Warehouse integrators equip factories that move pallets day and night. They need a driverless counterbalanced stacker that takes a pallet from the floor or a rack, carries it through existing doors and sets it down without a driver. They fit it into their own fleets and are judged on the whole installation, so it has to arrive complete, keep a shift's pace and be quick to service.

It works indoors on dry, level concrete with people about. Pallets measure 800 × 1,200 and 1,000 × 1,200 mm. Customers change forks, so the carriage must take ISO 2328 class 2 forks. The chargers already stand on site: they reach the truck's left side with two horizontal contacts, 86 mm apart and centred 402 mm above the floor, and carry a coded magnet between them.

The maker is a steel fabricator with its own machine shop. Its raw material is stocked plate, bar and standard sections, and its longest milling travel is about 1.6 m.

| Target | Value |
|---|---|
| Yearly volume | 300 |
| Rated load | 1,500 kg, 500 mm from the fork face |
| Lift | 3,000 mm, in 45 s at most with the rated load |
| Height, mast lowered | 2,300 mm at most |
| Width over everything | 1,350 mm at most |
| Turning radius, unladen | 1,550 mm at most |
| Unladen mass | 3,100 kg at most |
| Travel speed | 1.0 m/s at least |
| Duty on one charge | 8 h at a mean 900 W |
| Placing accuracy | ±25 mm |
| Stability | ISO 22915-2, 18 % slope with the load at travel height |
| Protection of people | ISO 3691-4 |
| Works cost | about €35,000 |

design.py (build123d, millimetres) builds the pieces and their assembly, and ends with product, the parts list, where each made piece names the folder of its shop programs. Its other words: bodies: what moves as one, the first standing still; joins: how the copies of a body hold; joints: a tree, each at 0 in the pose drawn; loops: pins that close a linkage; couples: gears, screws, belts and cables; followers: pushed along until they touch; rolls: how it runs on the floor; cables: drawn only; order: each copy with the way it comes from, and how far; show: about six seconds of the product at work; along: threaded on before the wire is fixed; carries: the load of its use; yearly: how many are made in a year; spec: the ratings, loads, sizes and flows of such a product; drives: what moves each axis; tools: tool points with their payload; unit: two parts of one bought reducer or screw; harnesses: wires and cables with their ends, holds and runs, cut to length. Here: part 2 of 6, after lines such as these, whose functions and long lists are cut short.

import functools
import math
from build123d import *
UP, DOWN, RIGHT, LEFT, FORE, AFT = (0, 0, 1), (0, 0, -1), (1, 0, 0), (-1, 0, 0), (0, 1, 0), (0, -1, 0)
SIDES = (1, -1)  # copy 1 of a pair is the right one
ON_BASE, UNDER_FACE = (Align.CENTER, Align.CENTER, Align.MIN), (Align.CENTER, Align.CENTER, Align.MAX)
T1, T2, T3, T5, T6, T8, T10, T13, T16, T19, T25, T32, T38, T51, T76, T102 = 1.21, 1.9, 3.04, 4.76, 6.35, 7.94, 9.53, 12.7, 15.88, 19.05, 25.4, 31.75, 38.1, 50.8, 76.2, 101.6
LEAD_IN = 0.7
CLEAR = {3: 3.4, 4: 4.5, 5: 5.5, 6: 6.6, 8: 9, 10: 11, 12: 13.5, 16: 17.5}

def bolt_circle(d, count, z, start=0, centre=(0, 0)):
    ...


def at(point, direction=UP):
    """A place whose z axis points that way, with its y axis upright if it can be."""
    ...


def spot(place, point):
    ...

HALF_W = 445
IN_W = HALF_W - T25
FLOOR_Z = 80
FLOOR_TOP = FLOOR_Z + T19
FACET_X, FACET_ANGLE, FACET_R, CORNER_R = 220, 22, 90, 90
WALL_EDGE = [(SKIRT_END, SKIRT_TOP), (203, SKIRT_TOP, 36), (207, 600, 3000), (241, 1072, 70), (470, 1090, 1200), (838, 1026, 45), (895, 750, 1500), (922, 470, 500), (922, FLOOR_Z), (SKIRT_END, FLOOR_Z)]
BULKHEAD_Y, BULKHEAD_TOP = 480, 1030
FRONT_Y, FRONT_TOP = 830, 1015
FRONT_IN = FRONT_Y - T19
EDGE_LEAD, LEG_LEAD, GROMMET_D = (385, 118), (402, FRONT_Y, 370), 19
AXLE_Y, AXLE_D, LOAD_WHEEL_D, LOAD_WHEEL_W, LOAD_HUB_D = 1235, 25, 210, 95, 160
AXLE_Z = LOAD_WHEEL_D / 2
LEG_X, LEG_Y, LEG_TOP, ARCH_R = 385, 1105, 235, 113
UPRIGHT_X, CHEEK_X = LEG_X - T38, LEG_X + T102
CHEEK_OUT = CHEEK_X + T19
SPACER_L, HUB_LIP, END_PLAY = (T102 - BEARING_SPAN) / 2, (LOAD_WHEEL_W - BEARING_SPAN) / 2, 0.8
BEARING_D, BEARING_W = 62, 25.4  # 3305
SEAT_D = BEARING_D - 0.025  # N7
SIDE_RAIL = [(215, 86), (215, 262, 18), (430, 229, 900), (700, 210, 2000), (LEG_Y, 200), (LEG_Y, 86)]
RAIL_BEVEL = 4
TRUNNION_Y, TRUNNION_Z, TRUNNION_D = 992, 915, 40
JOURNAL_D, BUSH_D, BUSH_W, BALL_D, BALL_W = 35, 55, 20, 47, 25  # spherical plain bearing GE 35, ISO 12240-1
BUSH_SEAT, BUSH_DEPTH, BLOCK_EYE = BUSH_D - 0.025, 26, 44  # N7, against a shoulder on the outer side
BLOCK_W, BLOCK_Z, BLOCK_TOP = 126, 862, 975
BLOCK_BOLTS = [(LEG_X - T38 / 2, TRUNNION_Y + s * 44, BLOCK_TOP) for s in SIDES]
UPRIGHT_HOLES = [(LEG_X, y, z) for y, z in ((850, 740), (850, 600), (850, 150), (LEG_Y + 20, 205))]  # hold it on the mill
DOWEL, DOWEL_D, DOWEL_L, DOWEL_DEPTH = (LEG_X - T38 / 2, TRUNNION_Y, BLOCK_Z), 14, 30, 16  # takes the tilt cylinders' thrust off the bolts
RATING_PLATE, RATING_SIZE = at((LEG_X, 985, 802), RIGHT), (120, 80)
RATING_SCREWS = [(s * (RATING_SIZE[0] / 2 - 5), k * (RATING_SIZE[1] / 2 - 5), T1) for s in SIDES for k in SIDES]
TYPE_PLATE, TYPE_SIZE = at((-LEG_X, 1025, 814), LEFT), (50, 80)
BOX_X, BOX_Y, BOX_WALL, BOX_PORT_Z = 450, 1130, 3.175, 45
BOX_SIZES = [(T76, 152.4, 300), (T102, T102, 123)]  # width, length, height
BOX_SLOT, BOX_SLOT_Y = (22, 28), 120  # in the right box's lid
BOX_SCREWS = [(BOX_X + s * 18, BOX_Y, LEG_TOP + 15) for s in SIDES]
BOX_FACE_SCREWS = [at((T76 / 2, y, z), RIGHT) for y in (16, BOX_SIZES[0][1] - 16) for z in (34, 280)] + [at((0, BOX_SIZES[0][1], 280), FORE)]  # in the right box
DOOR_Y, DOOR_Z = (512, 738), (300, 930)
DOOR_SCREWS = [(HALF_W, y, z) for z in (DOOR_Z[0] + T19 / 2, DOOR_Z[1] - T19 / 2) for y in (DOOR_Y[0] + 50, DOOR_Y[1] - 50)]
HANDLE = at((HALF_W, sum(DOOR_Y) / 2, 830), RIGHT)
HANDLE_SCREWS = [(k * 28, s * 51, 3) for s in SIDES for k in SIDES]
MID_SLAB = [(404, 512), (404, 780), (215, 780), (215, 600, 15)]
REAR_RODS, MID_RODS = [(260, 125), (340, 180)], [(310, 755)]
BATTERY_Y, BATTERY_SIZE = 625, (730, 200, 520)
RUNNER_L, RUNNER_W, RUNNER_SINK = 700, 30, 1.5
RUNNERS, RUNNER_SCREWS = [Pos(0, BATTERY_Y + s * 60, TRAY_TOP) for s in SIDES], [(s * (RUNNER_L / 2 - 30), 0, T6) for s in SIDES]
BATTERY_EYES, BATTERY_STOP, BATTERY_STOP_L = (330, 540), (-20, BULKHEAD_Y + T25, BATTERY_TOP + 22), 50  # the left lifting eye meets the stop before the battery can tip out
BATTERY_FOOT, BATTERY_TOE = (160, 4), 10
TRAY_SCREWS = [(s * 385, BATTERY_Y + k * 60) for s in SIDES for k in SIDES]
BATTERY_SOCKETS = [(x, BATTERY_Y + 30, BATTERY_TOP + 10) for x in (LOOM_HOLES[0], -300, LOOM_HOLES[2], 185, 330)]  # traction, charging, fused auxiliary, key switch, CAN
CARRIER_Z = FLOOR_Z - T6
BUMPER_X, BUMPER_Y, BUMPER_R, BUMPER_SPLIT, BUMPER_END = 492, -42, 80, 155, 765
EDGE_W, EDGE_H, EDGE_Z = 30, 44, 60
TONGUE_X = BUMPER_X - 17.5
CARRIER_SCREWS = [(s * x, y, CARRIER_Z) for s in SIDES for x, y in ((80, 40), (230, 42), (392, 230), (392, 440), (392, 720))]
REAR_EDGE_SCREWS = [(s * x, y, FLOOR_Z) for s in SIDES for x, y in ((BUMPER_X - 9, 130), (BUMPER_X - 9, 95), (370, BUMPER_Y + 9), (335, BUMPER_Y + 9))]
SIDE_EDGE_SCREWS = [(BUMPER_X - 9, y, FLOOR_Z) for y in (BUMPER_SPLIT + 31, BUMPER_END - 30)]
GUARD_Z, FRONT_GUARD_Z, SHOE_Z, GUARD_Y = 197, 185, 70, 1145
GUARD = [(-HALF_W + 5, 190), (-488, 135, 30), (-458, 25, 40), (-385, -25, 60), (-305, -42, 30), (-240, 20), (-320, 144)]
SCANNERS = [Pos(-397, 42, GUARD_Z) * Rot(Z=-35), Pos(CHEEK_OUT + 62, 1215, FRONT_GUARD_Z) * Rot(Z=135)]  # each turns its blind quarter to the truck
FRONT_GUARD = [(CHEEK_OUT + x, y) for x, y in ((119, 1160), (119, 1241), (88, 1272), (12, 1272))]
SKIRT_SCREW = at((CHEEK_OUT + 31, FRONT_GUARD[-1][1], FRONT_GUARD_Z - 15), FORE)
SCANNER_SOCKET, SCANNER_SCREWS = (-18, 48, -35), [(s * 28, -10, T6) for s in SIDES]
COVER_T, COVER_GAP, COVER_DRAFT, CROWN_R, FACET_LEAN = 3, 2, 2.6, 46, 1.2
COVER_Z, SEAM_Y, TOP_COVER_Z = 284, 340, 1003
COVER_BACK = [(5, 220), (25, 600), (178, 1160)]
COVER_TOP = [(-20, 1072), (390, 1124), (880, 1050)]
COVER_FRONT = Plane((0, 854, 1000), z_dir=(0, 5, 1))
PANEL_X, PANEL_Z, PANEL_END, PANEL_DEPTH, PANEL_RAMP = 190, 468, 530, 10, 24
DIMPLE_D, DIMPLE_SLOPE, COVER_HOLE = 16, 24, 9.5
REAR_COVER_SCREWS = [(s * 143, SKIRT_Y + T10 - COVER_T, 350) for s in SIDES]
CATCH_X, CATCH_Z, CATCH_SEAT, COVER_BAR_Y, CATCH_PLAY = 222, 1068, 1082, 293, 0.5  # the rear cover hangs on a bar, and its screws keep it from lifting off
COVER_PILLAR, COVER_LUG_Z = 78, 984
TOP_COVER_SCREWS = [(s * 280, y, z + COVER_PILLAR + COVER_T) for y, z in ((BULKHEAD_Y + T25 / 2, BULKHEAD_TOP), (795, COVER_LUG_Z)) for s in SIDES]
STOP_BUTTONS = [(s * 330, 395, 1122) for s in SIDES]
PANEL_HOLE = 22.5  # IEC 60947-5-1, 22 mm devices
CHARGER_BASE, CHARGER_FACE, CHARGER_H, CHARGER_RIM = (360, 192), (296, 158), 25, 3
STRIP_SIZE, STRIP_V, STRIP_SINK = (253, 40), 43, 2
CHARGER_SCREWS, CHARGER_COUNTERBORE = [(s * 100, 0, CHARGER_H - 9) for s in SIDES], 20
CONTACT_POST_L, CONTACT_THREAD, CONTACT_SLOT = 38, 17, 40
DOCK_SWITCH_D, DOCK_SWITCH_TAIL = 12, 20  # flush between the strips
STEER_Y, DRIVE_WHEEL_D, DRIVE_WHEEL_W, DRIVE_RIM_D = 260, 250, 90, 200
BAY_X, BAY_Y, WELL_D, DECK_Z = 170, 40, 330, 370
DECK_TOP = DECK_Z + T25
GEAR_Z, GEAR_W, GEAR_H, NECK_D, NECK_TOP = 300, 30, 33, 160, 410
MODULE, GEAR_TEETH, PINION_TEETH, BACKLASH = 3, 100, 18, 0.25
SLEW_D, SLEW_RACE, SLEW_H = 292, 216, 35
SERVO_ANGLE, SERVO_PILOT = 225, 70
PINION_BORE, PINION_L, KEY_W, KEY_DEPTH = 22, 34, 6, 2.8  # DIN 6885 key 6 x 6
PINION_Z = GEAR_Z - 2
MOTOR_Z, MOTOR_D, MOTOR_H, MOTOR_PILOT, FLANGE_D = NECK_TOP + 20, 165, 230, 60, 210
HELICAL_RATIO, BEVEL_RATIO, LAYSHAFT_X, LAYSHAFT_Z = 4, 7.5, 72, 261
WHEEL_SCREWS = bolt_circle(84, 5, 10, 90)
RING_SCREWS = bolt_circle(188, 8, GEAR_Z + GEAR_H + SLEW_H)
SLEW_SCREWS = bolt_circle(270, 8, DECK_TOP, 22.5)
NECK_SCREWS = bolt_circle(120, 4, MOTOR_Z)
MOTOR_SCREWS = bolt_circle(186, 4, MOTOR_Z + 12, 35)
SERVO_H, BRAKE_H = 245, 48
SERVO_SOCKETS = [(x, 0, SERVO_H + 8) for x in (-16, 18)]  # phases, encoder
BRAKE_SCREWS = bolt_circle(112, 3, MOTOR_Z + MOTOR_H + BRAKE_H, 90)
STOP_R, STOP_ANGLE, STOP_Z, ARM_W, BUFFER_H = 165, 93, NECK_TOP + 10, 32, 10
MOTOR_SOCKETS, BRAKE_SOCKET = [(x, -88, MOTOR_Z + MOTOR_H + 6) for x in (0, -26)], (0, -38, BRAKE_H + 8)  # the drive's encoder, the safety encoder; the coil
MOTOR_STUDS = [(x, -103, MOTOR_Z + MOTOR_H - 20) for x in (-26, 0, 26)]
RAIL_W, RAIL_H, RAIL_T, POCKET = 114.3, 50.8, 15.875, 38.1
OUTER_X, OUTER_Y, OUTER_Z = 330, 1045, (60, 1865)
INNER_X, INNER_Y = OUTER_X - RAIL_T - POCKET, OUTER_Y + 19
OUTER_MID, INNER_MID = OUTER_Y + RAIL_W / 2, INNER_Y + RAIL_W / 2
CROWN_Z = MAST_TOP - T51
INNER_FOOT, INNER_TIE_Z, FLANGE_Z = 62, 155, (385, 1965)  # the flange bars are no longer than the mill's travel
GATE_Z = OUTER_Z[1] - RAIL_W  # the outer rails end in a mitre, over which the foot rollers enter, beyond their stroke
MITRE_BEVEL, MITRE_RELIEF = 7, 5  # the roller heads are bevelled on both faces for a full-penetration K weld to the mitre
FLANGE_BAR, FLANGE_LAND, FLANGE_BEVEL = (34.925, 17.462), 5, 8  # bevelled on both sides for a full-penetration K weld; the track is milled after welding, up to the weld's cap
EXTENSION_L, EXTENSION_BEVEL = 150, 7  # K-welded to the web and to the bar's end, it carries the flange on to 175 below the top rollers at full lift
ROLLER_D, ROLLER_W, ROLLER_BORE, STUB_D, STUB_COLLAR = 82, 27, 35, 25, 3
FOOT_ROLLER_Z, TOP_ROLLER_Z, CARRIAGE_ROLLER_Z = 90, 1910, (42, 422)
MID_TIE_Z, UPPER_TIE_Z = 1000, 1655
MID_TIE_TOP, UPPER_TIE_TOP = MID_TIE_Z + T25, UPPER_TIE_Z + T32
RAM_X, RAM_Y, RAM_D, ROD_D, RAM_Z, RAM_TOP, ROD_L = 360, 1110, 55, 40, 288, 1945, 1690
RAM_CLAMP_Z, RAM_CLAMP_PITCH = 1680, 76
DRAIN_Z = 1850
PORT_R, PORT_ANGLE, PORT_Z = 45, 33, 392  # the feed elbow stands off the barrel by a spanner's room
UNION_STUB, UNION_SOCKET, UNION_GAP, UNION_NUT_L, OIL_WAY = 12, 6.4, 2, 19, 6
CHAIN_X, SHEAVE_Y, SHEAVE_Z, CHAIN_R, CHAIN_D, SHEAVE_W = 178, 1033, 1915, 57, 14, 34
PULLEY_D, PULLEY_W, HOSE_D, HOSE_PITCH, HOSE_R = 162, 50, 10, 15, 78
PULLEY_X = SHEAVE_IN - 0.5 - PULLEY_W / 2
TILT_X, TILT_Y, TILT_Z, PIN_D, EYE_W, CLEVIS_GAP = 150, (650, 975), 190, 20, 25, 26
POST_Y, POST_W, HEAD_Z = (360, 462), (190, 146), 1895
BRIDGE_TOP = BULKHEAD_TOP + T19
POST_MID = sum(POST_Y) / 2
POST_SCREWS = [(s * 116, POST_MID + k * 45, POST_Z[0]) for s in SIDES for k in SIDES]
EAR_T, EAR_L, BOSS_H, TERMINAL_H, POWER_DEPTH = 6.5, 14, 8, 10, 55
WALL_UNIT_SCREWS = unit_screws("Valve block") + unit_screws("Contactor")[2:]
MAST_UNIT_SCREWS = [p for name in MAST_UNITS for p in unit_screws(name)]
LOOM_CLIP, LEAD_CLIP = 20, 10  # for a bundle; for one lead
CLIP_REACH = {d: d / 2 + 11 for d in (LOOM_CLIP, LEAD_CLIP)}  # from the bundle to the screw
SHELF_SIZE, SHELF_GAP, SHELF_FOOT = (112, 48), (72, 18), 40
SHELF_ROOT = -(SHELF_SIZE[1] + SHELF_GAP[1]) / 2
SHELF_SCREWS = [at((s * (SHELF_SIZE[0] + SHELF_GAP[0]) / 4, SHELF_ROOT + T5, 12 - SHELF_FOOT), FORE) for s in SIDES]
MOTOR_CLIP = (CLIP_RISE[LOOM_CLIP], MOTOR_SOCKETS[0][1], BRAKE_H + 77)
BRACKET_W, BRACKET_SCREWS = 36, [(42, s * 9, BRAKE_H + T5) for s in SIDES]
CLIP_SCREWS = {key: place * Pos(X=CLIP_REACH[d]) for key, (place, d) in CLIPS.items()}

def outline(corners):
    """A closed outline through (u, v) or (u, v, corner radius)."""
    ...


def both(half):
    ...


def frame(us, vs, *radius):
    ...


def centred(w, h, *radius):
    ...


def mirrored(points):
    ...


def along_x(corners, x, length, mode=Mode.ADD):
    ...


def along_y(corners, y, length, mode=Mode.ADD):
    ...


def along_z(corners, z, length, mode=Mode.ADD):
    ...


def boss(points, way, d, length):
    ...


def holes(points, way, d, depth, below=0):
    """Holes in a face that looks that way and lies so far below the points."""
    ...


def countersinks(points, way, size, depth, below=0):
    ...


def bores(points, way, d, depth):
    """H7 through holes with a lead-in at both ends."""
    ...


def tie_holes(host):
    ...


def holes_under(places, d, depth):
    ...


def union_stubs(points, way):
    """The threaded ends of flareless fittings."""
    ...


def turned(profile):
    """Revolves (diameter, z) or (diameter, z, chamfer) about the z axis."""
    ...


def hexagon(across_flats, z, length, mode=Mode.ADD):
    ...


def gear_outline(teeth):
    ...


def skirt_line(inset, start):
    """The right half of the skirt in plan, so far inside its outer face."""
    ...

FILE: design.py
def make_cable_shelf():  # bridges the battery leads' hole and carries their clip
    (w, length), (gap_w, gap_l) = SHELF_SIZE, SHELF_GAP
    root, knee = SHELF_ROOT, SHELF_ROOT + 3 * T5
    with BuildPart() as shelf:
        along_z(both([(gap_w / 2, root + gap_l, 3), (gap_w / 2, knee), (w / 2, knee), (w / 2, root + length, 12)]), -T5, T5)
        for x in (-w / 2, gap_w / 2):
            along_x([(knee, 0), (root, 0, 2 * T5), (root, -SHELF_FOOT), (root + T5, -SHELF_FOOT), (root + T5, -T5, T5), (knee, -T5)], x, (w - gap_w) / 2)
        holes([(CLIP_REACH[LOOM_CLIP], 0, 0)], UP, 6, T5)
        holes(SHELF_SCREWS, FORE, CLEAR[6], T5)
    return shelf.part


def make_front_wall():
    with BuildPart() as wall:
        along_y(frame((-IN_W, IN_W), (FLOOR_TOP, FRONT_TOP)), FRONT_IN, T19)
        for s in SIDES:
            along_y(frame((s * TILT_X - 45, s * TILT_X + 45), (TILT_Z - 45, TILT_Z + 155), 15), FRONT_IN, T19, Mode.SUBTRACT)
        along_y(frame((-250, 180), (856, 950), 20), FRONT_IN, T19, Mode.SUBTRACT)
        holes(mirrored([LEG_LEAD]), FORE, GROMMET_D, T19)
        tie_holes("Front wall-1")
        holes(WALL_UNIT_SCREWS, AFT, 5, 12, EAR_T)
    return wall.part


def make_bridge():  # carries the post and the motor's cable loop
    with BuildPart() as bridge:
        along_z(both([(30, 290, 8), (30, 345, 10), (135, 345, 10), (135, BULKHEAD_Y + T25)]), BULKHEAD_TOP, T19)
        holes([(0, POST_MID, BRIDGE_TOP)], UP, 64, T19)
        holes(POST_SCREWS, UP, 10, T19, T10)
        holes_under([CLIP_SCREWS["loop"]], 6, 15)
    return bridge.part


def make_cover_lug():
    x, y, _ = TOP_COVER_SCREWS[2]
    with BuildPart() as lug:
        along_y(frame((x - T32 / 2, x + T32 / 2), (COVER_LUG_Z - T13, COVER_LUG_Z)), FRONT_IN, -26)
        holes([(x, y, COVER_LUG_Z)], UP, 6, T13)
    return lug.part


def make_cover_bar():
    gap = T13 / 2 + CATCH_PLAY
    with BuildPart() as bar:
        along_y(both([(CATCH_X + 18, BRIDGE_TOP, 3), (CATCH_X + 18, CATCH_SEAT + 8, 3), (CATCH_X + gap + 3, CATCH_SEAT + 8), (CATCH_X + gap, CATCH_SEAT + 4), (CATCH_X + gap, CATCH_SEAT),
                      (CATCH_X - gap, CATCH_SEAT), (CATCH_X - gap, CATCH_SEAT + 4), (CATCH_X - gap - 3, CATCH_SEAT + 8)]), COVER_BAR_Y, T10)
    return bar.part


def make_button_support():  # takes a blow on the stop button off the cover
    x, y, z = STOP_BUTTONS[0]
    top = z - COVER_T - 1
    with BuildPart() as support:
        along_x([(BULKHEAD_Y, BULKHEAD_TOP), (BULKHEAD_Y + T25, BULKHEAD_TOP), (BULKHEAD_Y + T25, BULKHEAD_TOP + 15, 10), (y + 33, top, 3), (y + 19, top, 3), (y + 19, top - 25, 10)], x - T10 / 2, T10)
    return support.part


def make_side_rail(side):
    with BuildPart() as rail:
        along_x(SIDE_RAIL, side * HALF_W, side * T32)
        face = rail.faces().sort_by(Axis.X)[-(side > 0)]
        chamfer(face.edges().filter_by(lambda e: e.center().Z > 90 and e.center().Y < LEG_Y - 1), RAIL_BEVEL)
    return rail.part


def upright_blank(allowance=0):
    rear, front, top = TRUNNION_Y - BLOCK_W / 2, TRUNNION_Y + BLOCK_W / 2, BLOCK_Z + allowance
    with BuildPart() as blank:
        along_x([(FRONT_Y, FLOOR_Z), (FRONT_Y, 780), (897, 780, 20), (rear, BLOCK_Z), *[(rear, top)] * bool(allowance), (front, top), (front, LEG_TOP, 15), (AXLE_Y + 20, LEG_TOP, 15), (AXLE_Y + 55, AXLE_Z, 40),
                 (AXLE_Y + 35, 58, 25), (AXLE_Y - 40, 58, 30), (AXLE_Y - 85, FLOOR_Z, 30)], UPRIGHT_X, T38)
        holes(UPRIGHT_HOLES, RIGHT, CLEAR[8], T38)
    return blank.part


def make_upright():
    with BuildPart() as upright:
        add(upright_blank())
        bores([(LEG_X, AXLE_Y, AXLE_Z)], RIGHT, AXLE_D, T38)
        holes(BLOCK_BOLTS, UP, 16, 38, BLOCK_TOP - BLOCK_Z)
        holes([DOWEL], UP, DOWEL_D, DOWEL_DEPTH + 1)
        holes([spot(RATING_PLATE, p) for p in RATING_SCREWS], RIGHT, 3, 7, T1)
    return upright.part


def make_rating_plate():
    with BuildPart() as plate:
        along_z(centred(*RATING_SIZE, 3), 0, T1)
        holes(RATING_SCREWS, UP, CLEAR[3], T1)
    return plate.part


def make_type_plate():
    with BuildPart() as plate:
        along_z(centred(*TYPE_SIZE, 3), 0, T1)
    return plate.part


def make_wheel_arch():
    with BuildPart() as arch:
        along_x([(LEG_Y, FLOOR_Z), (LEG_Y, LEG_TOP, 15), (AXLE_Y + 5, LEG_TOP), (AXLE_Y + 5, FLOOR_Z)], LEG_X, T102)
        holes([(CHEEK_X, AXLE_Y, AXLE_Z)], RIGHT, 2 * ARCH_R, T102)
    return arch.part


def make_wheel_cheek():
    with BuildPart() as cheek:
        along_x([(LEG_Y + 10, 72, 10), (LEG_Y + 10, LEG_TOP - 8, 10), (AXLE_Y + 3, LEG_TOP - 8, 20), (AXLE_Y + 121, 12, 62)], CHEEK_X, T19)
        bores([(CHEEK_OUT, AXLE_Y, AXLE_Z)], RIGHT, AXLE_D, T19)
    return cheek.part


def make_box_seat():
    with BuildPart() as seat:
        along_x(frame((BOX_Y + BOX_WALL, BOX_Y + BOX_WALL + T25), (LEG_TOP, LEG_TOP + T25)), BOX_X - 30, 60)
        holes(BOX_SCREWS, AFT, 6, 18, BOX_WALL)
    return seat.part


def make_tilt_anchor():
    y = TILT_Y[0]
    with BuildPart() as lug:
        along_x([(y - 46, FLOOR_TOP), (y - 28, TILT_Z + 28, 22), (y + 24, TILT_Z + 28, 22), (y + 24, FLOOR_TOP)], -T19 / 2, T19)
        bores([(T19 / 2, y, TILT_Z)], RIGHT, PIN_D, T19)
    return lug.part


def make_door_stop():
    with BuildPart() as stop:
        along_y(frame((HALF_W - T5 - T19, HALF_W - T5), (DOOR_Z[0], DOOR_Z[0] + T19)), DOOR_Y[0] + 10, DOOR_Y[1] - DOOR_Y[0] - 20)
        holes(DOOR_SCREWS[:2], RIGHT, 6, T19, T5)
    return stop.part


def make_rear_guard():
    with BuildPart() as guard:
        along_z(GUARD, GUARD_Z, T6)
        along_z(both(skirt_line(-0.05, 0)[1:3] + [(HALF_W + 0.05, 300)]), GUARD_Z, T6, Mode.SUBTRACT)
        holes([spot(SCANNERS[0], p) for p in SCANNER_SCREWS], UP, CLEAR[6], T6)
    return guard.part


def front_guard_edge():
    (x, _), *corners = FRONT_GUARD
    return [(CHEEK_OUT, GUARD_Y), (x, GUARD_Y, 12), *[(*c, 2 * T3) for c in corners]]


def make_front_guard():
    with BuildPart() as guard:
        along_z(front_guard_edge() + [(CHEEK_OUT, 1240)], FRONT_GUARD_Z, T6)
        holes([spot(SCANNERS[1], p) for p in SCANNER_SCREWS], UP, CLEAR[6], T6)
    return guard.part


def make_front_shoe():  # shields the scanner's window from below, and passes the axle cap
    x, y = FRONT_GUARD[-1][0], AXLE_Y - 50
    with BuildPart() as shoe:
        along_z(front_guard_edge() + [(x, y, 3), (CHEEK_OUT, y)], SHOE_Z, T6)
    return shoe.part


def make_front_skirt():
    with BuildPart() as skirt:
        with BuildLine() as path:
            FilletPolyline(*[(*c, FRONT_GUARD_Z) for c in FRONT_GUARD[::-1]], radius=2 * T3)
        x, y = FRONT_GUARD[-1]
        sweep(Plane.YZ.offset(x) * outline(frame((y - T3, y), (FRONT_GUARD_Z - 60, FRONT_GUARD_Z))), path.line)
        holes_under([SKIRT_SCREW], 5, T3)
    return skirt.part


# ---------------------------------------------------------------- bolted to the chassis
def make_rear_ballast(corners):
    with BuildPart() as slab:
        along_z([(*c, 8) for c in corners], 0, T76)
        holes([(*p, T76) for p in REAR_RODS], UP, 19, T76)
    return slab.part


def runner_screws():
    return [spot(place, p) for place in RUNNERS for p in RUNNER_SCREWS]


def make_middle_ballast():
    with BuildPart() as slab:
        along_z(both(MID_SLAB), 0, T76)
        holes([(*p, T76) for p in mirrored(MID_RODS)], UP, 19, T76)
        holes([(*p, T76) for p in TRAY_SCREWS], UP, 8, 24)
        holes([(x, y, T76) for x, y, _ in runner_screws()], UP, 6, 18)
    return slab.part


def make_battery_tray():
    half = BATTERY_SIZE[1] / 2 + 4
    with BuildPart() as tray:
        along_x(both([(half + T3, 0, 2 * T3), (half + T3, 40), (half, 40), (half, T3, T3)]), -398, 796)
        along_x(frame((-half - 10, half + 10), (-1, 50)), -398, 40, Mode.SUBTRACT)
        along_x(frame((-half + 15, half - 15), (0, T3)), -398, 40)
        holes([(x, y - BATTERY_Y, T3) for x, y in TRAY_SCREWS], UP, CLEAR[8], T3)
        holes([(x, y - BATTERY_Y, T3) for x, y, _ in runner_screws()], UP, CLEAR[6], T3)
    return tray.part


def make_battery_runner():
    with BuildPart() as runner:
        along_z(centred(RUNNER_L, RUNNER_W, 3), 0, T6)
        countersinks(RUNNER_SCREWS, UP, 6, T6, RUNNER_SINK)
    return runner.part


def make_battery():
    (w, d, h), (foot_w, foot_t), (eye_x, eye_y) = BATTERY_SIZE, BATTERY_FOOT, BATTERY_EYES
    with BuildPart() as battery:
        along_z(centred(w, d, 8), 0, h)
        along_z(frame((-w / 2 - BATTERY_TOE, 0), (-foot_w / 2, foot_w / 2), 5), 0, foot_t)
        along_z(frame((w / 2 - 5, w / 2 + 32), (-foot_w / 2, foot_w / 2), 5), -T6, T6 + foot_t)
        holes([(x, y - BATTERY_Y, foot_t) for x, y in TRAY_SCREWS[:2]], UP, CLEAR[8], T6 + foot_t)
        along_y([(w / 2 + u, 330 + v, *r) for u, v, *r in ((0, 0), (40, 0, 15), (40, 130, 15), (0, 130), (0, 120), (30, 120, 5), (30, 10, 5), (0, 10))], -8, 16)  # pull handle
        for s in SIDES:
            along_y(frame((s * eye_x - 22, s * eye_x + 22), (h - 20, h + 38), 12), eye_y - BATTERY_Y - 4, 8)
            holes([(s * eye_x, eye_y - BATTERY_Y + 4, h + 17)], FORE, 22, 8)
        with Locations([(x, y - BATTERY_Y, h) for x, y, _ in BATTERY_SOCKETS]):
            Box(60, 30, 10, align=ON_BASE)
    return battery.part


def make_battery_clamp():  # the battery's toe slides under it
    face, (length, toe_t) = -BATTERY_SIZE[0] / 2 - 1, BATTERY_FOOT
    with BuildPart() as clamp:
        along_y(frame((face - T32, face), (0, T19)), -length / 2, length)
        along_y(frame((face - BATTERY_TOE, face), (0, T6 + toe_t + 0.3)), -length / 2, length, Mode.SUBTRACT)
        holes([(x, y - BATTERY_Y, T19) for x, y in TRAY_SCREWS[2:]], UP, CLEAR[8], T19)
    return clamp.part


def make_battery_door():
    with BuildPart() as door:
        along_x(frame((DOOR_Y[0] + 2, DOOR_Y[1] - 2), (DOOR_Z[0] + 1, DOOR_Z[1] - 1), 6), HALF_W - T5, T5)
        extrude(HANDLE * outline(centred(57, 85, 6)), -T5, mode=Mode.SUBTRACT)
        holes(DOOR_SCREWS, RIGHT, CLEAR[6], T5)
        holes([spot(HANDLE, p) for p in HANDLE_SCREWS], RIGHT, 5, T5, 3)
    return door.part


def make_door_handle():
    with BuildPart() as handle:
        along_z(centred(76, 122, 8), 0, 3)
        along_z(centred(56, 84, 6), -18, 18)
        along_z(centred(50, 78, 4), -15, 18, Mode.SUBTRACT)
        along_z(frame((-25, 25), (0, 39)), 0, 3)
        holes(HANDLE_SCREWS, UP, CLEAR[5], 3)
    return handle.part


def make_bumper_carrier():
    with BuildPart() as carrier:
        along_z(both([(BUMPER_X, BUMPER_Y, BUMPER_R), (BUMPER_X, BUMPER_END, 5), (372, BUMPER_END, 10), (372, 200, 30), (300, 64, 30)]), CARRIER_Z, T6)
        holes(CARRIER_SCREWS, DOWN, CLEAR[8], T6)
        holes(REAR_EDGE_SCREWS + mirrored(SIDE_EDGE_SCREWS), UP, CLEAR[6], T6)
        holes(mirrored([(*EDGE_LEAD, FLOOR_Z)]), UP, 24, T6)
    return carrier.part


def edge_section():
    """The rubber sensing profile with the tongue of its aluminium rail."""
    x, low, high = BUMPER_X + 0.5, EDGE_Z - EDGE_H / 2, EDGE_Z + EDGE_H / 2
    return [(TONGUE_X, CARRIER_Z), (x, CARRIER_Z), (x, high), (x + EDGE_W, high, 15), (x + EDGE_W, low, 15), (x, low), (x, CARRIER_Z - 12), (TONGUE_X, CARRIER_Z - 12)]


def make_rear_safety_edge():
    end = BUMPER_SPLIT - 1
    with BuildPart() as edge:
        with BuildLine() as path:
            FilletPolyline((BUMPER_X, end), (BUMPER_X, BUMPER_Y), (-BUMPER_X, BUMPER_Y), (-BUMPER_X, end), radius=BUMPER_R)
        sweep(Plane.XZ.offset(-end) * outline(edge_section()), path.line)
        holes(REAR_EDGE_SCREWS, UP, 6, 12, T6)
    return edge.part


def make_side_safety_edge():
    with BuildPart() as edge:
        along_y(edge_section(), BUMPER_SPLIT + 1, BUMPER_END - BUMPER_SPLIT - 1)
        holes(SIDE_EDGE_SCREWS, UP, 6, 12, T6)
    return edge.part


def make_safety_scanner():
    with BuildPart() as scanner:
        along_z(centred(80, 80, 14), -62, 62)
        turned([(0, -62), (74, -62), (58, -98), (62, -98), (62, -104, 2), (0, -104)])
        boss([SCANNER_SOCKET], AFT, 15, BOSS_H)
        for s in SIDES:
            boss([(s * 40, 0, -31)], (s, 0, 0), 26, 2)
            boss([(s * 40, k * 20, z) for k in SIDES for z in (-9, -53)], (s, 0, 0), 6, 1)
        holes(SCANNER_SCREWS, UP, 6, 12, T6)
    return scanner.part


def make_wheel_box(size):
    w, length, h = size
    with BuildPart() as tube:
        along_z(frame((-w / 2, w / 2), (0, length), 2 * BOX_WALL), 0, h)
        along_z(frame((BOX_WALL - w / 2, w / 2 - BOX_WALL), (BOX_WALL, length - BOX_WALL), BOX_WALL), 0, h, Mode.SUBTRACT)
        holes([(x - BOX_X, 0, z - LEG_TOP) for x, _, z in BOX_SCREWS], AFT, CLEAR[6], BOX_WALL)
        holes([(0, length, BOX_PORT_Z)], FORE, PANEL_HOLE, BOX_WALL)
        holes([(0, 0, BOX_PORT_Z)], AFT, GROMMET_D, BOX_WALL)
        if size == BOX_SIZES[0]:
            holes_under(BOX_FACE_SCREWS, 5, BOX_WALL)
    return tube.part


def make_box_lid(size):
    w, length, h = size
    with BuildPart() as lid:
        along_z(frame((1.5 - w / 2, w / 2 - 1.5), (1.5, length - 1.5), 5), h, T3)
        if size == BOX_SIZES[0]:
            extrude(Pos(0, BOX_SLOT_Y, h) * outline(centred(*BOX_SLOT, 3)), T3, mode=Mode.SUBTRACT)
    return lid.part


def strip_pocket(side):
    return Pos(0, side * STRIP_V, CHARGER_H) * outline(centred(STRIP_SIZE[0] + 0.6, STRIP_SIZE[1] + 0.6, 5))


def make_charging_block():
    with BuildPart() as block:
        along_z(centred(*CHARGER_BASE), 0, CHARGER_RIM)
        loft([Pos(Z=CHARGER_RIM) * outline(centred(*CHARGER_BASE)), Pos(Z=CHARGER_H) * outline(centred(*CHARGER_FACE))], ruled=True)
        for s in SIDES:
            extrude(strip_pocket(s), -STRIP_SINK, mode=Mode.SUBTRACT)
            holes([(0, s * STRIP_V, CHARGER_H)], UP, CLEAR[12], CHARGER_H)
        holes(CHARGER_SCREWS, UP, CLEAR[12], CHARGER_H)
        holes(CHARGER_SCREWS, DOWN, CHARGER_COUNTERBORE, CHARGER_H)
        holes([(0, 0, 0)], DOWN, DOCK_SWITCH_D, CHARGER_H)
    return block.part


def make_dock_switch():
    with BuildPart() as switch:
        turned([(0, -DOCK_SWITCH_TAIL), (DOCK_SWITCH_D, -DOCK_SWITCH_TAIL, 1), (DOCK_SWITCH_D, CHARGER_H, 1), (0, CHARGER_H)])
        hexagon(17, -6, 6)
    return switch.part


def make_charging_strip():
    with BuildPart() as strip:
        along_z(centred(*STRIP_SIZE, 5), 0, T5)
        countersinks([(0, 0, T5)], UP, 6, T5)
    return strip.part


def make_contact_post():  # its neck passes the block, so that the strip is clamped on copper
    top = CONTACT_POST_L + CHARGER_H - STRIP_SINK
    with BuildPart() as post:
        turned([(0, 0), (18, 0, 0.5), (18, CONTACT_POST_L), (13, CONTACT_POST_L), (13, top, 0.3), (0, top)])
        holes([(0, 0, top)], UP, 6, CONTACT_THREAD)
        holes([(0, 0, 0)], DOWN, 6, CONTACT_THREAD)
    return post.part


def make_side_camera():
    with BuildPart() as camera:
        turned([(0, -T25 - 6), (20, -T25 - 6), (20, 0), (66, 0), (66, 16, 4), (36, 16), (30, 25, 3), (0, 25)])
    return camera.part


# ---------------------------------------------------------------- covers
def bow(points, inset, corners):
    """A side view bounded by an arc through three points, moved in by inset."""
    arc = Edge.make_three_point_arc(*points)
    ends = [arc @ t + (arc.arc_center - arc @ t).normalized() * inset for t in (0, 0.5, 1)]
    with BuildSketch(Plane.YZ) as sketch:
        with BuildLine():
            ThreePointArc(*ends)
            Polyline(ends[2], *corners, ends[0])
        make_face()
    return sketch.sketch


def back_view(inset):
    return bow(COVER_BACK, inset, [(1300, 1160), (1300, 150)])


def top_view(inset):
    return bow(COVER_TOP, inset, [(880, 225), (-20, 275)])


def middle_section(inset):
    face = (back_view(inset) & top_view(inset)).face()
    return face.fillet_2d(CROWN_R - inset, [face.vertices().sort_by_distance((0, *COVER_BACK[2]))[0]])


@functools.cache
def centre_panel(inset):
    """What the sunken centre panel takes out of the body."""
    ramp = math.radians(PANEL_RAMP)
    run, shift = 1 / math.tan(ramp), inset / math.sin(ramp)
    floor = PANEL_X + inset * math.tan(ramp / 2)
    rim = floor + (PANEL_DEPTH + 3) * run
    with BuildPart() as panel:
        along_x([(-10, PANEL_Z - shift - 30 * run), (60, PANEL_Z - shift + 40 * run), (PANEL_END + shift - 30 * run, 1080), (PANEL_END + shift + 30 * run, 1140), (-10, 1140)], 1 - rim, 2 * rim - 2)
        loft([Pos(X=x) * middle_section(inset + depth) for x, depth in ((-rim, -3), (-floor, PANEL_DEPTH), (floor, PANEL_DEPTH), (rim, -3))], ruled=True, mode=Mode.SUBTRACT)
    return panel.part


def dimples(points, way, d, inset):
    slope = math.radians(DIMPLE_SLOPE)
    floor = d / 2 + inset * math.tan(slope / 2)
    with Locations([at(p, way) * Pos(Z=-inset) for p in points]):
        Cone(floor, floor + 36 / math.tan(slope), 36, align=ON_BASE, mode=Mode.SUBTRACT)


@functools.cache
def skin(inset, pull):
    """The body under the covers, so far inside their outer face, with draft for a cover that is pulled that way."""
    with BuildPart() as body:
        extrude(back_view(inset), HALF_W + 50, both=True)
        for s in SIDES:
            extrude(Pos(s * FACET_X, 0, COVER_Z) * Rot(Z=s * FACET_ANGLE) * Rot(X=FACET_LEAN) * Pos(Z=-COVER_Z) * back_view(inset), 2 * HALF_W, both=True, mode=Mode.INTERSECT)
            flank = Plane((s * (HALF_W + 2), SEAM_Y, COVER_TOP[1][1] - CROWN_R), z_dir=Vector(s, 0, 0) + Vector(pull) * math.tan(math.radians(COVER_DRAFT)))
            split(bisect_by=flank.offset(-inset), keep=Keep.BOTTOM)
        rising = lambda: body.edges().filter_by(lambda e: 400 < (e @ 0.5).Z < 900 and (e @ 0.5).Y < 240).sort_by(lambda e: abs((e @ 0.5).X))
        fillet(rising()[:2], FACET_R - inset)
        fillet(rising()[-2:], CORNER_R - inset)
        extrude(top_view(inset), 2 * HALF_W, both=True, mode=Mode.INTERSECT)
        fillet(body.faces().sort_by(Axis.Z)[-1].edges().sort_by(Axis.Y)[:-1], CROWN_R - inset)
        add(centre_panel(inset), mode=Mode.SUBTRACT)
        if pull == UP:
            split(bisect_by=COVER_FRONT.offset(-inset), keep=Keep.BOTTOM)
            split(bisect_by=Plane.XY.offset(TOP_COVER_Z - 20))
            fillet(body.faces().sort_by(Axis.Y)[-1].edges().sort_by(Axis.Z)[1:], 12 - inset)
            dimples(TOP_COVER_SCREWS, UP, DIMPLE_D, inset)
            dimples(STOP_BUTTONS, UP, 62, inset)
        else:
            dimples(REAR_COVER_SCREWS, AFT, DIMPLE_D, inset)
    return body.part


def trim_line():
    with BuildSketch(Plane.YZ) as line:
        add(outline(WALL_EDGE))
        offset(amount=COVER_GAP)
    return line.sketch


def make_rear_cover():
    with BuildPart() as cover:
        add(skin(0, AFT))
        add(skin(COVER_T, AFT), mode=Mode.SUBTRACT)
        along_x(frame((-10, SEAM_Y), (COVER_Z, 1200)), -500, 1000, Mode.INTERSECT)
        for s in SIDES:
            extrude(Pos(X=s * HALF_W) * trim_line(), 30, both=True, mode=Mode.SUBTRACT)
        holes(REAR_COVER_SCREWS, AFT, COVER_HOLE, COVER_T)
    return cover.part


def make_cover_catch():  # bonded under the rear cover's crown
    rear, front = COVER_BAR_Y - CATCH_PLAY, COVER_BAR_Y + T10 + CATCH_PLAY
    with BuildPart() as catch:
        along_x([(rear - 48, 1130), (rear - 18, CATCH_Z, 4), (rear - 4, CATCH_Z), (rear, CATCH_Z + 4), (rear, CATCH_SEAT), (front, CATCH_SEAT), (front, CATCH_Z + 4), (front + 4, CATCH_Z), (front + 18, CATCH_Z, 4), (front + 34, 1130)], -T13 / 2, T13)
        extrude(top_view(COVER_T), T13, both=True, mode=Mode.INTERSECT)
    return catch.part


def make_top_cover():
    with BuildPart() as cover:
        add(skin(0, UP))
        add(skin(COVER_T, UP), mode=Mode.SUBTRACT)
        along_x(frame((SEAM_Y + COVER_GAP, 900), (TOP_COVER_Z, 1200)), -500, 1000, Mode.INTERSECT)
        for s in SIDES:
            extrude(Pos(X=s * HALF_W) * trim_line(), 30, both=True, mode=Mode.SUBTRACT)
        along_z(post_notch(), TOP_COVER_Z, 200, Mode.SUBTRACT)
        holes(TOP_COVER_SCREWS, UP, COVER_HOLE, COVER_T)
        holes(STOP_BUTTONS, UP, PANEL_HOLE, COVER_T)
    return cover.part


def post_notch():
    return frame((-POST_W[0] / 2 - 2, POST_W[0] / 2 + 2), (SEAM_Y - 20, POST_Y[1] + T3 + 3), 6)

# ---------------------------------------------------------------- wheels, drive and steering
def make_ring(bore, d, width, edge=0.5):
    """A bearing ring, bush, spacer, washer or press-on tyre."""
    with BuildPart() as ring:
        turned([(bore, 0, 0.3), (d, 0, edge), (d, width, edge), (bore, width, 0.3)])
    return ring.part


def make_spacer():
    return make_ring(AXLE_D + 0.2, 33, SPACER_L - END_PLAY / 2, 0.3)


def make_load_hub():
    w, seat = LOAD_WHEEL_W, HUB_LIP + BEARING_W
    with BuildPart() as hub:
        turned([(SEAT_D, 0, 1), (LOAD_HUB_D, 0, 1), (LOAD_HUB_D, w, 1), (SEAT_D, w, 1), (SEAT_D, w - seat), (55, w - seat), (55, seat), (SEAT_D, seat)])
    return hub.part


def make_pin(d, length):
    """A headed pin, f7 in H7 holes, with a tapped end for its keeper."""
    with BuildPart() as pin:
        turned([(0, -6), (d + 6, -6, 1), (d + 6, 0), (d - 0.03, 0), (d - 0.03, length, 1), (0, length)])
        holes([(0, 0, length)], UP, 8, 24)
    return pin.part


def make_load_axle():
    return make_pin(AXLE_D, CHEEK_OUT - UPRIGHT_X)


def make_wheel_cap():
    with BuildPart() as cap:
        turned([(0, 0), (108, 0), (108, 7, 2), (0, 7)])
        countersinks([(0, 0, 7)], UP, 8, 7)
    return cap.part


def make_drive_rim():
    half = DRIVE_WHEEL_W / 2
    with BuildPart() as rim:
        turned([(130, -half, 1), (DRIVE_RIM_D, -half, 1), (DRIVE_RIM_D, half, 1), (130, half, 1), (130, 10), (50, 10), (50, -10, 1), (130, -10)])
        holes(WHEEL_SCREWS, UP, CLEAR[12], 20)
    return rim.part


def make_gearbox():
    z = DRIVE_WHEEL_D / 2
    with BuildPart() as housing:
        turned([(0, 258), (230, 258, 6), (230, GEAR_Z), (NECK_D - 0.05, GEAR_Z), (NECK_D - 0.05, NECK_TOP, 1), (0, NECK_TOP)])
        along_x([(-80, 280), (-80, z - 80, 70), (80, z - 80, 70), (80, 280)], 55, 68)
        boss([(123, 0, z)], RIGHT, 110, 8)
        boss([(LAYSHAFT_X, 0, 256)], UP, 126, 26)
        holes([(55, 0, z)], LEFT, 45.1, 56)
        holes([(81, 0, z)], LEFT, 133, 20)
        turned([(36.1, NECK_TOP), (MOTOR_PILOT - 0.04, NECK_TOP), (MOTOR_PILOT - 0.04, NECK_TOP + 5, 1), (36.1, NECK_TOP + 5)])
        holes([(0, 0, NECK_TOP)], UP, 36.1, 120)
        holes([(0, 0, NECK_TOP)], UP, 30, NECK_TOP - LAYSHAFT_Z)
        holes([(LAYSHAFT_X, 0, LAYSHAFT_Z)], DOWN, 116, 10)
        holes([(LAYSHAFT_X, 0, LAYSHAFT_Z)], UP, 18.2, 90)
        holes([(x, y, GEAR_Z) for x, y, _ in RING_SCREWS], UP, 10, 28)
        holes([(x, y, NECK_TOP) for x, y, _ in NECK_SCREWS], UP, 8, 24)
    return housing.part


def make_gearbox_output():
    with BuildPart() as flange:
        turned([(0, -110.9), (45, -110.9), (45, -100.9), (132, -100.9), (132, -81.1), (45, -81.1), (45, -54.9), (110, -54.9), (110, -10), (49.95, -10), (49.95, 6, 1), (0, 6)])
        holes(WHEEL_SCREWS, UP, 12, 28, 20)
    return flange.part


def make_gearbox_input():
    with BuildPart() as pinion:
        turned([(0, LAYSHAFT_Z + 0.1), (28.6, LAYSHAFT_Z + 0.1), (28.6, NECK_TOP - 119.9), (36, NECK_TOP - 119.9), (36, NECK_TOP), (0, NECK_TOP)])
        hexagon(19.05, NECK_TOP - 45, 45, Mode.SUBTRACT)  # the spline
    return pinion.part


def make_gearbox_layshaft():
    with BuildPart() as shaft:
        turned([(0, -89.9), (18.1, -89.9), (18.1, 0.1), (115.2, 0.1), (115.2, 9.9), (0, 9.9)])
    return shaft.part


def make_steering_gear():
    with BuildPart() as gear:
        extrude(gear_outline(GEAR_TEETH), GEAR_W, dir=UP)
        boss([(0, 0, 0)], UP, SLEW_RACE - 4, GEAR_H)
        bores([(0, 0, GEAR_H)], UP, NECK_D, GEAR_H)
        holes([(x, y, GEAR_H) for x, y, _ in RING_SCREWS], UP, CLEAR[10], GEAR_H)
    return gear.part


def make_steering_pinion():
    with BuildPart() as pinion:
        extrude(gear_outline(PINION_TEETH), PINION_L, dir=UP)
        bores([(0, 0, PINION_L)], UP, PINION_BORE, PINION_L)
        along_z(frame((0, PINION_BORE / 2 + KEY_DEPTH), (-KEY_W / 2, KEY_W / 2)), 0, PINION_L, Mode.SUBTRACT)
    return pinion.part


def make_slewing_inner_ring():
    with BuildPart() as ring:
        add(Pos(Z=GEAR_Z + GEAR_H) * make_ring(NECK_D, SLEW_RACE, SLEW_H))
        holes(RING_SCREWS, UP, CLEAR[10], SLEW_H)
    return ring.part


def make_slewing_outer_ring():
    with BuildPart() as ring:
        add(Pos(Z=DECK_Z - SLEW_H) * make_ring(SLEW_RACE + 0.1, SLEW_D, SLEW_H))
        holes(SLEW_SCREWS, UP, 10, SLEW_H, T25)
    return ring.part


def make_motor_flange():
    with BuildPart() as flange:
        turned([(MOTOR_PILOT, NECK_TOP), (FLANGE_D, NECK_TOP, 1), (FLANGE_D, MOTOR_Z, 1), (MOTOR_PILOT, MOTOR_Z, 1)])
        countersinks(NECK_SCREWS, UP, 8, 20)
        holes(MOTOR_SCREWS, UP, 8, 20, 12)
    return flange.part


def make_traction_stator():
    top = MOTOR_Z + MOTOR_H
    with BuildPart() as motor:
        turned([(25.1, MOTOR_Z - 4), (MOTOR_PILOT - 0.04, MOTOR_Z - 4), (MOTOR_PILOT - 0.04, MOTOR_Z), (205, MOTOR_Z), (205, MOTOR_Z + 12), (MOTOR_D, MOTOR_Z + 12), (MOTOR_D, top, 5), (20.1, top), (20.1, top - 30), (91, top - 30), (91, MOTOR_Z + 30), (25.1, MOTOR_Z + 30)])
        along_y(frame((-44, 44), (top - 40, top - 2), 4), -103, 35)
        boss(MOTOR_SOCKETS, DOWN, 15, BOSS_H)
        holes(MOTOR_STUDS, AFT, 6, 14)
        holes(MOTOR_SCREWS, UP, CLEAR[8], 12)
        holes(BRAKE_SCREWS, UP, 6, 16, BRAKE_H)
    return motor.part


def make_traction_rotor():
    top = MOTOR_Z + MOTOR_H
    with BuildPart() as rotor:
        turned([(0, NECK_TOP), (25, NECK_TOP), (25, MOTOR_Z + 30.1), (90, MOTOR_Z + 30.1), (90, top - 30.1), (20, top - 30.1), (20, top + 2), (0, top + 2)])
        hexagon(19, NECK_TOP - 40, 40)  # the splines
        hexagon(17, top + 2, 24)
    return rotor.part


def make_brake():
    with BuildPart() as brake:
        turned([(30, 0), (128, 0), (128, BRAKE_H, 2), (40, BRAKE_H), (40, 14.2), (98, 14.2), (98, 3.9), (30, 3.9)])
        boss([BRAKE_SOCKET], DOWN, 15, BOSS_H)
        holes([(x, y, BRAKE_H) for x, y, _ in BRAKE_SCREWS], UP, CLEAR[6], BRAKE_H)
        holes(BRACKET_SCREWS, UP, 5, 12, T5)
    return brake.part


def make_loom_bracket():  # turns with the motor, and takes the loom's twist off its lugs and plugs
    (x, y, z), half = MOTOR_CLIP, BRACKET_W / 2
    knee, screw = BRAKE_H + 20, y + CLIP_REACH[LOOM_CLIP]
    with BuildPart() as bracket:
        along_y([(x, knee), (x, BRAKE_H, 2 * T5), (54, BRAKE_H), (54, BRAKE_H + T5), (x + T5, BRAKE_H + T5, T5), (x + T5, knee)], -half, BRACKET_W)
        along_x([(-half, knee), (half, knee), (screw + 12, z + 13, 8), (y - 4, z + 13, 5), (y - 4, z - 13, 8)], x, T5)
        holes(BRACKET_SCREWS, UP, CLEAR[5], T5)
        holes([(x, screw, z)], LEFT, 6, T5)
    return bracket.part


def make_brake_disc():
    with BuildPart() as disc:
        turned([(0, 4), (96, 4), (96, 14), (36, 14), (36, 24), (0, 24)])
        hexagon(17.05, 0, 30, Mode.SUBTRACT)
    return disc.part


def make_steering_servo():
    with BuildPart() as servo:
        turned([(25.1, -20), (SERVO_PILOT - 0.04, -20, 1), (SERVO_PILOT - 0.04, 0), (120, 0), (120, 10), (86, 10), (86, 110), (0, 110), (0, 60), (25.1, 60)])
        along_z(centred(62, 62, 8), 110, SERVO_H - 110)
        boss(SERVO_SOCKETS[:1], DOWN, 20, BOSS_H)
        boss(SERVO_SOCKETS[1:], DOWN, 15, BOSS_H)
        holes(bolt_circle(104, 4, 10), UP, CLEAR[8], 10)
    return servo.part


def make_steering_shaft():
    end = PINION_Z - DECK_TOP
    with BuildPart() as shaft:
        turned([(0, end), (PINION_BORE - 0.02, end, 0.5), (PINION_BORE - 0.02, end + PINION_L), (30, end + PINION_L), (30, -20.1), (25, -20.1), (25, 59.9), (0, 59.9)])
        along_z(frame((0, PINION_BORE / 2 + 2.5), (0.01 - KEY_W / 2, KEY_W / 2 - 0.01)), end + 3, 28)
        holes([(0, 0, end)], DOWN, 8, 24)
    return shaft.part


def make_stop_arm():
    with BuildPart() as arm:
        along_z(frame((0, STOP_R + 15), (-ARM_W / 2, ARM_W / 2), 3), -T16 / 2, T16)
        holes([(0, 0, T16 / 2)], UP, FLANGE_D + 0.1, T16)
    return arm.part


def make_stop_block():
    with BuildPart() as block:
        along_z(frame((-T32 / 2, T32 / 2), (DECK_TOP - STOP_Z, 16)), -T25, T25)
        holes([(0, 0, 0)], UP, 8, T25)
    return block.part


def make_steering_buffer():
    with BuildPart() as buffer:
        turned([(0, -16), (8, -16), (8, 0), (30, 0), (30, BUFFER_H, 2), (0, BUFFER_H)])
    return buffer.part


# ---------------------------------------------------------------- mast
def channel():
    return both([(RAIL_W / 2, 0), (RAIL_W / 2, RAIL_H), (RAIL_W / 2 - RAIL_T, RAIL_H), (RAIL_W / 2 - RAIL_T, RAIL_T)])


def make_outer_rail(side):
    with BuildPart() as rail:
        along_z(channel(), OUTER_Z[0], OUTER_Z[1] - OUTER_Z[0])
        holes([(side * (RAM_Y - OUTER_MID) + s * RAM_CLAMP_PITCH / 2, 0, RAM_CLAMP_Z) for s in SIDES], AFT, 6, 12)
        along_y([(side * RAIL_W / 2, GATE_Z), (side * RAIL_W / 2, OUTER_Z[1]), (-side * RAIL_W / 2, OUTER_Z[1])], 0, RAIL_H, Mode.SUBTRACT)
    return rail.part


def make_inner_rail(side):
    with BuildPart() as rail:
        along_z(channel(), INNER_FOOT, CROWN_Z - INNER_FOOT)
        holes([(side * (OUTER_MID - INNER_MID), 0, FOOT_ROLLER_Z)], AFT, STUB_D, RAIL_T)
    return rail.part


def make_flange_bar():
    """Along x, standing on y = 0, with its track toward -z."""
    (h, t), length = FLANGE_BAR, FLANGE_Z[1] - FLANGE_Z[0]
    with BuildPart() as bar:
        along_x([(0, FLANGE_BEVEL), (FLANGE_BEVEL - t + RAIL_T, t - RAIL_T), (h, t - RAIL_T), (h, t), (FLANGE_BEVEL, t), (0, t - FLANGE_BEVEL)], -length / 2, length)
    return bar.part


def make_flange_extension():
    with BuildPart() as bar:
        Box(EXTENSION_L, FLANGE_BAR[0], RAIL_T, align=Align.MIN)
        chamfer(bar.edges().filter_by(Axis.X).group_by(Axis.Y)[0] + bar.edges().filter_by(Axis.Y).group_by(Axis.X)[-1], EXTENSION_BEVEL)
    return bar.part


def make_inner_tie():
    with BuildPart() as tie:
        along_x(frame((INNER_Y - RAIL_T, INNER_Y), (INNER_TIE_Z, INNER_TIE_Z + T102)), -260, 520)
    return tie.part


def make_lower_tie():
    with BuildPart() as tie:
        along_y(frame((12 - OUTER_X, OUTER_X - 12), (TILT_Z - 90, TILT_Z + 90), 10), OUTER_Y - T25, T25)
    return tie.part


def make_tilt_lug():
    y = TILT_Y[1]
    with BuildPart() as lug:
        along_x([(OUTER_Y - T25, TILT_Z - 55), (y - 30, TILT_Z - 26, 22), (y - 30, TILT_Z + 26, 22), (OUTER_Y - T25, TILT_Z + 55)], -T19 / 2, T19)
        bores([(T19 / 2, y, TILT_Z)], RIGHT, PIN_D, T19)
    return lug.part


def make_trunnion_lug():
    with BuildPart() as lug:
        along_x([(OUTER_Y, 790), (940, 870, 30), (940, MID_TIE_Z), (OUTER_Y, MID_TIE_Z)], OUTER_X - T38, T38)
        bores([(OUTER_X, TRUNNION_Y, TRUNNION_Z)], RIGHT, TRUNNION_D, T38)
    return lug.part


def make_trunnion():
    collar, shoulder, end = UPRIGHT_X - OUTER_X - 3, UPRIGHT_X - OUTER_X + BUSH_DEPTH - (BUSH_W + BALL_W) / 2 - 0.5, LEG_X - OUTER_X - 0.5
    with BuildPart() as pin:
        turned([(0, -37), (TRUNNION_D + 0.05, -37, 1), (TRUNNION_D + 0.05, 0), (56, 0), (56, collar), (TRUNNION_D, collar), (TRUNNION_D, shoulder), (JOURNAL_D - 0.03, shoulder), (JOURNAL_D - 0.03, end, 1), (0, end)])
    return pin.part


def make_trunnion_ball():
    with BuildPart() as ball:
        Sphere(BALL_D / 2)
        Cylinder(BALL_D, BALL_W, mode=Mode.INTERSECT)
        Cylinder(JOURNAL_D / 2, BALL_W, mode=Mode.SUBTRACT)
    return ball.part


def make_trunnion_bush():
    with BuildPart() as bush:
        add(Pos(Z=-BUSH_W / 2) * make_ring(JOURNAL_D, BUSH_D, BUSH_W))
        Sphere(BALL_D / 2 + 0.03, mode=Mode.SUBTRACT)
    return bush.part


def block_blank(allowance=0):
    ends = (TRUNNION_Y - BLOCK_W / 2, TRUNNION_Y + BLOCK_W / 2)
    with BuildPart() as blank:
        along_x([(y, BLOCK_Z - allowance) for y in ends] + [(y, BLOCK_TOP, 3) for y in ends[::-1]], UPRIGHT_X, T38)
    return blank.part


def make_trunnion_block():
    with BuildPart() as block:
        add(block_blank())
        holes([(LEG_X, TRUNNION_Y, TRUNNION_Z)], RIGHT, BLOCK_EYE, T38)
        holes([(UPRIGHT_X, TRUNNION_Y, TRUNNION_Z)], LEFT, BUSH_SEAT, BUSH_DEPTH)
        chamfer(block.faces().sort_by(Axis.X)[0].inner_wires()[0].edges(), LEAD_IN)
        holes(BLOCK_BOLTS, UP, CLEAR[16], BLOCK_TOP - BLOCK_Z)
        holes([DOWEL], DOWN, DOWEL_D, DOWEL_DEPTH)
    return block.part


def make_middle_tie():
    with BuildPart() as tie:
        along_z(both([(OUTER_X, 935, 15), (OUTER_X, OUTER_Y), (OUTER_X - RAIL_H, OUTER_Y), (OUTER_X - RAIL_H - 10, OUTER_Y - 5)]), MID_TIE_Z, T25)
        holes(MAST_UNIT_SCREWS, UP, 5, 12, EAR_T)
    return tie.part


def make_upper_tie():
    with BuildPart() as tie:
        along_z(both([(OUTER_X - T16 - 40, 932, 30), (OUTER_X - T16, 955), (OUTER_X - T16, OUTER_Y), (OUTER_X - RAIL_H, OUTER_Y), (OUTER_X - RAIL_H - 50, 1002, 20)]), UPPER_TIE_Z, T32)
        holes(mirrored([(CHAIN_X, SHEAVE_Y - CHAIN_R, UPPER_TIE_TOP)]), UP, CLEAR[16], T32)
        along_z(frame((PULLEY_X - PULLEY_W / 2, PULLEY_X + PULLEY_W / 2), (900, SHEAVE_Y - HOSE_R + 8), 8), UPPER_TIE_Z, T32, Mode.SUBTRACT)
    return tie.part


def make_roller_head():
    with BuildPart() as plate:
        along_x([(OUTER_Y, UPPER_TIE_Z - 12), (955, UPPER_TIE_Z - 12, 10), (955, TOP_ROLLER_Z + 38, 15), (OUTER_Y + RAIL_W, TOP_ROLLER_Z + 38, 10), (OUTER_Y + RAIL_W, GATE_Z + 0.05),
                 (OUTER_Y + MITRE_RELIEF, OUTER_Z[1] - MITRE_RELIEF + 0.05), (OUTER_Y + MITRE_RELIEF, OUTER_Z[1] + 2, 2), (OUTER_Y, OUTER_Z[1] + 2, 2)], OUTER_X - T16, T16)
        mitre = plate.edges().filter_by(Axis((0, 0, 0), (0, -1, 1))).sort_by(Axis.X)[0]
        with BuildSketch(Plane(mitre.center() + Vector(RIGHT) * T16 / 2, RIGHT, (0, -1, 1))):
            for s in SIDES:
                with Locations((s * T16 / 2, 0)):
                    RegularPolygon(MITRE_BEVEL, 4)
        extrude(amount=mitre.length / 2, both=True, mode=Mode.SUBTRACT)
        holes([(OUTER_X, INNER_MID, TOP_ROLLER_Z)], RIGHT, STUB_D, T16)
    return plate.part


def make_mast_gusset():
    with BuildPart() as gusset:
        along_y([(240, UPPER_TIE_TOP), (OUTER_X - T16, UPPER_TIE_TOP), (OUTER_X - T16, 1935), (294, 1935, 10), (240, 1725, 20)], 960, T13)
    return gusset.part


def make_ram_foot():  # a bracket, welded down both sides of its tail
    with BuildPart() as foot:
        along_y([(OUTER_X, RAM_Z), (OUTER_X + 58, RAM_Z), (OUTER_X + 58, RAM_Z - T32, 5), (OUTER_X + 13, RAM_Z - T32, 7), (OUTER_X + 13, RAM_Z - 108, 5), (OUTER_X, RAM_Z - 108)], RAM_Y - T51 / 2, T51)
        holes([(RAM_X, RAM_Y, RAM_Z)], UP, CLEAR[12], T32)
    return foot.part


def make_lift_barrel():
    """A gallery leads the oil from the elbow down into the base, under the piston."""
    h, port, gallery, base = RAM_TOP - RAM_Z, PORT_Z - RAM_Z, RAM_D / 2 + 4, 30
    with BuildPart() as barrel:
        turned([(0, 0), (RAM_D, 0, 1), (RAM_D, h - 40), (RAM_D + 4, h - 40), (RAM_D + 4, h, 2), (ROD_D + 0.1, h), (ROD_D + 0.1, h - 90), (45, h - 90), (45, base), (0, base)])
        along_y([(24, 12), (gallery + 6, 12, 3), (gallery + 6, port - 22), (PORT_R, port - 22), (PORT_R, port - 2), (24, port - 2)], -7, 14)
        boss([(PORT_R, 0, port)], DOWN, 20, 24)
        union_stubs([(PORT_R, 0, port)], UP)
        holes([(PORT_R + 4, 0, port - 12)], RIGHT, OIL_WAY + 1, PORT_R + 8 - gallery)
        holes([(gallery, 0, port - 7)], UP, OIL_WAY, port - 24)
        holes([(gallery + 4, 0, base - 8)], RIGHT, OIL_WAY + 1, gallery - 8)
        holes([(16, 0, base)], UP, OIL_WAY, 13)
        boss([(RAM_D / 2 - 2, 0, DRAIN_Z - RAM_Z)], RIGHT, 12, PORT_R + 8 - RAM_D / 2)
        holes([(0, 0, 0)], DOWN, 12, 22)
    return barrel.part
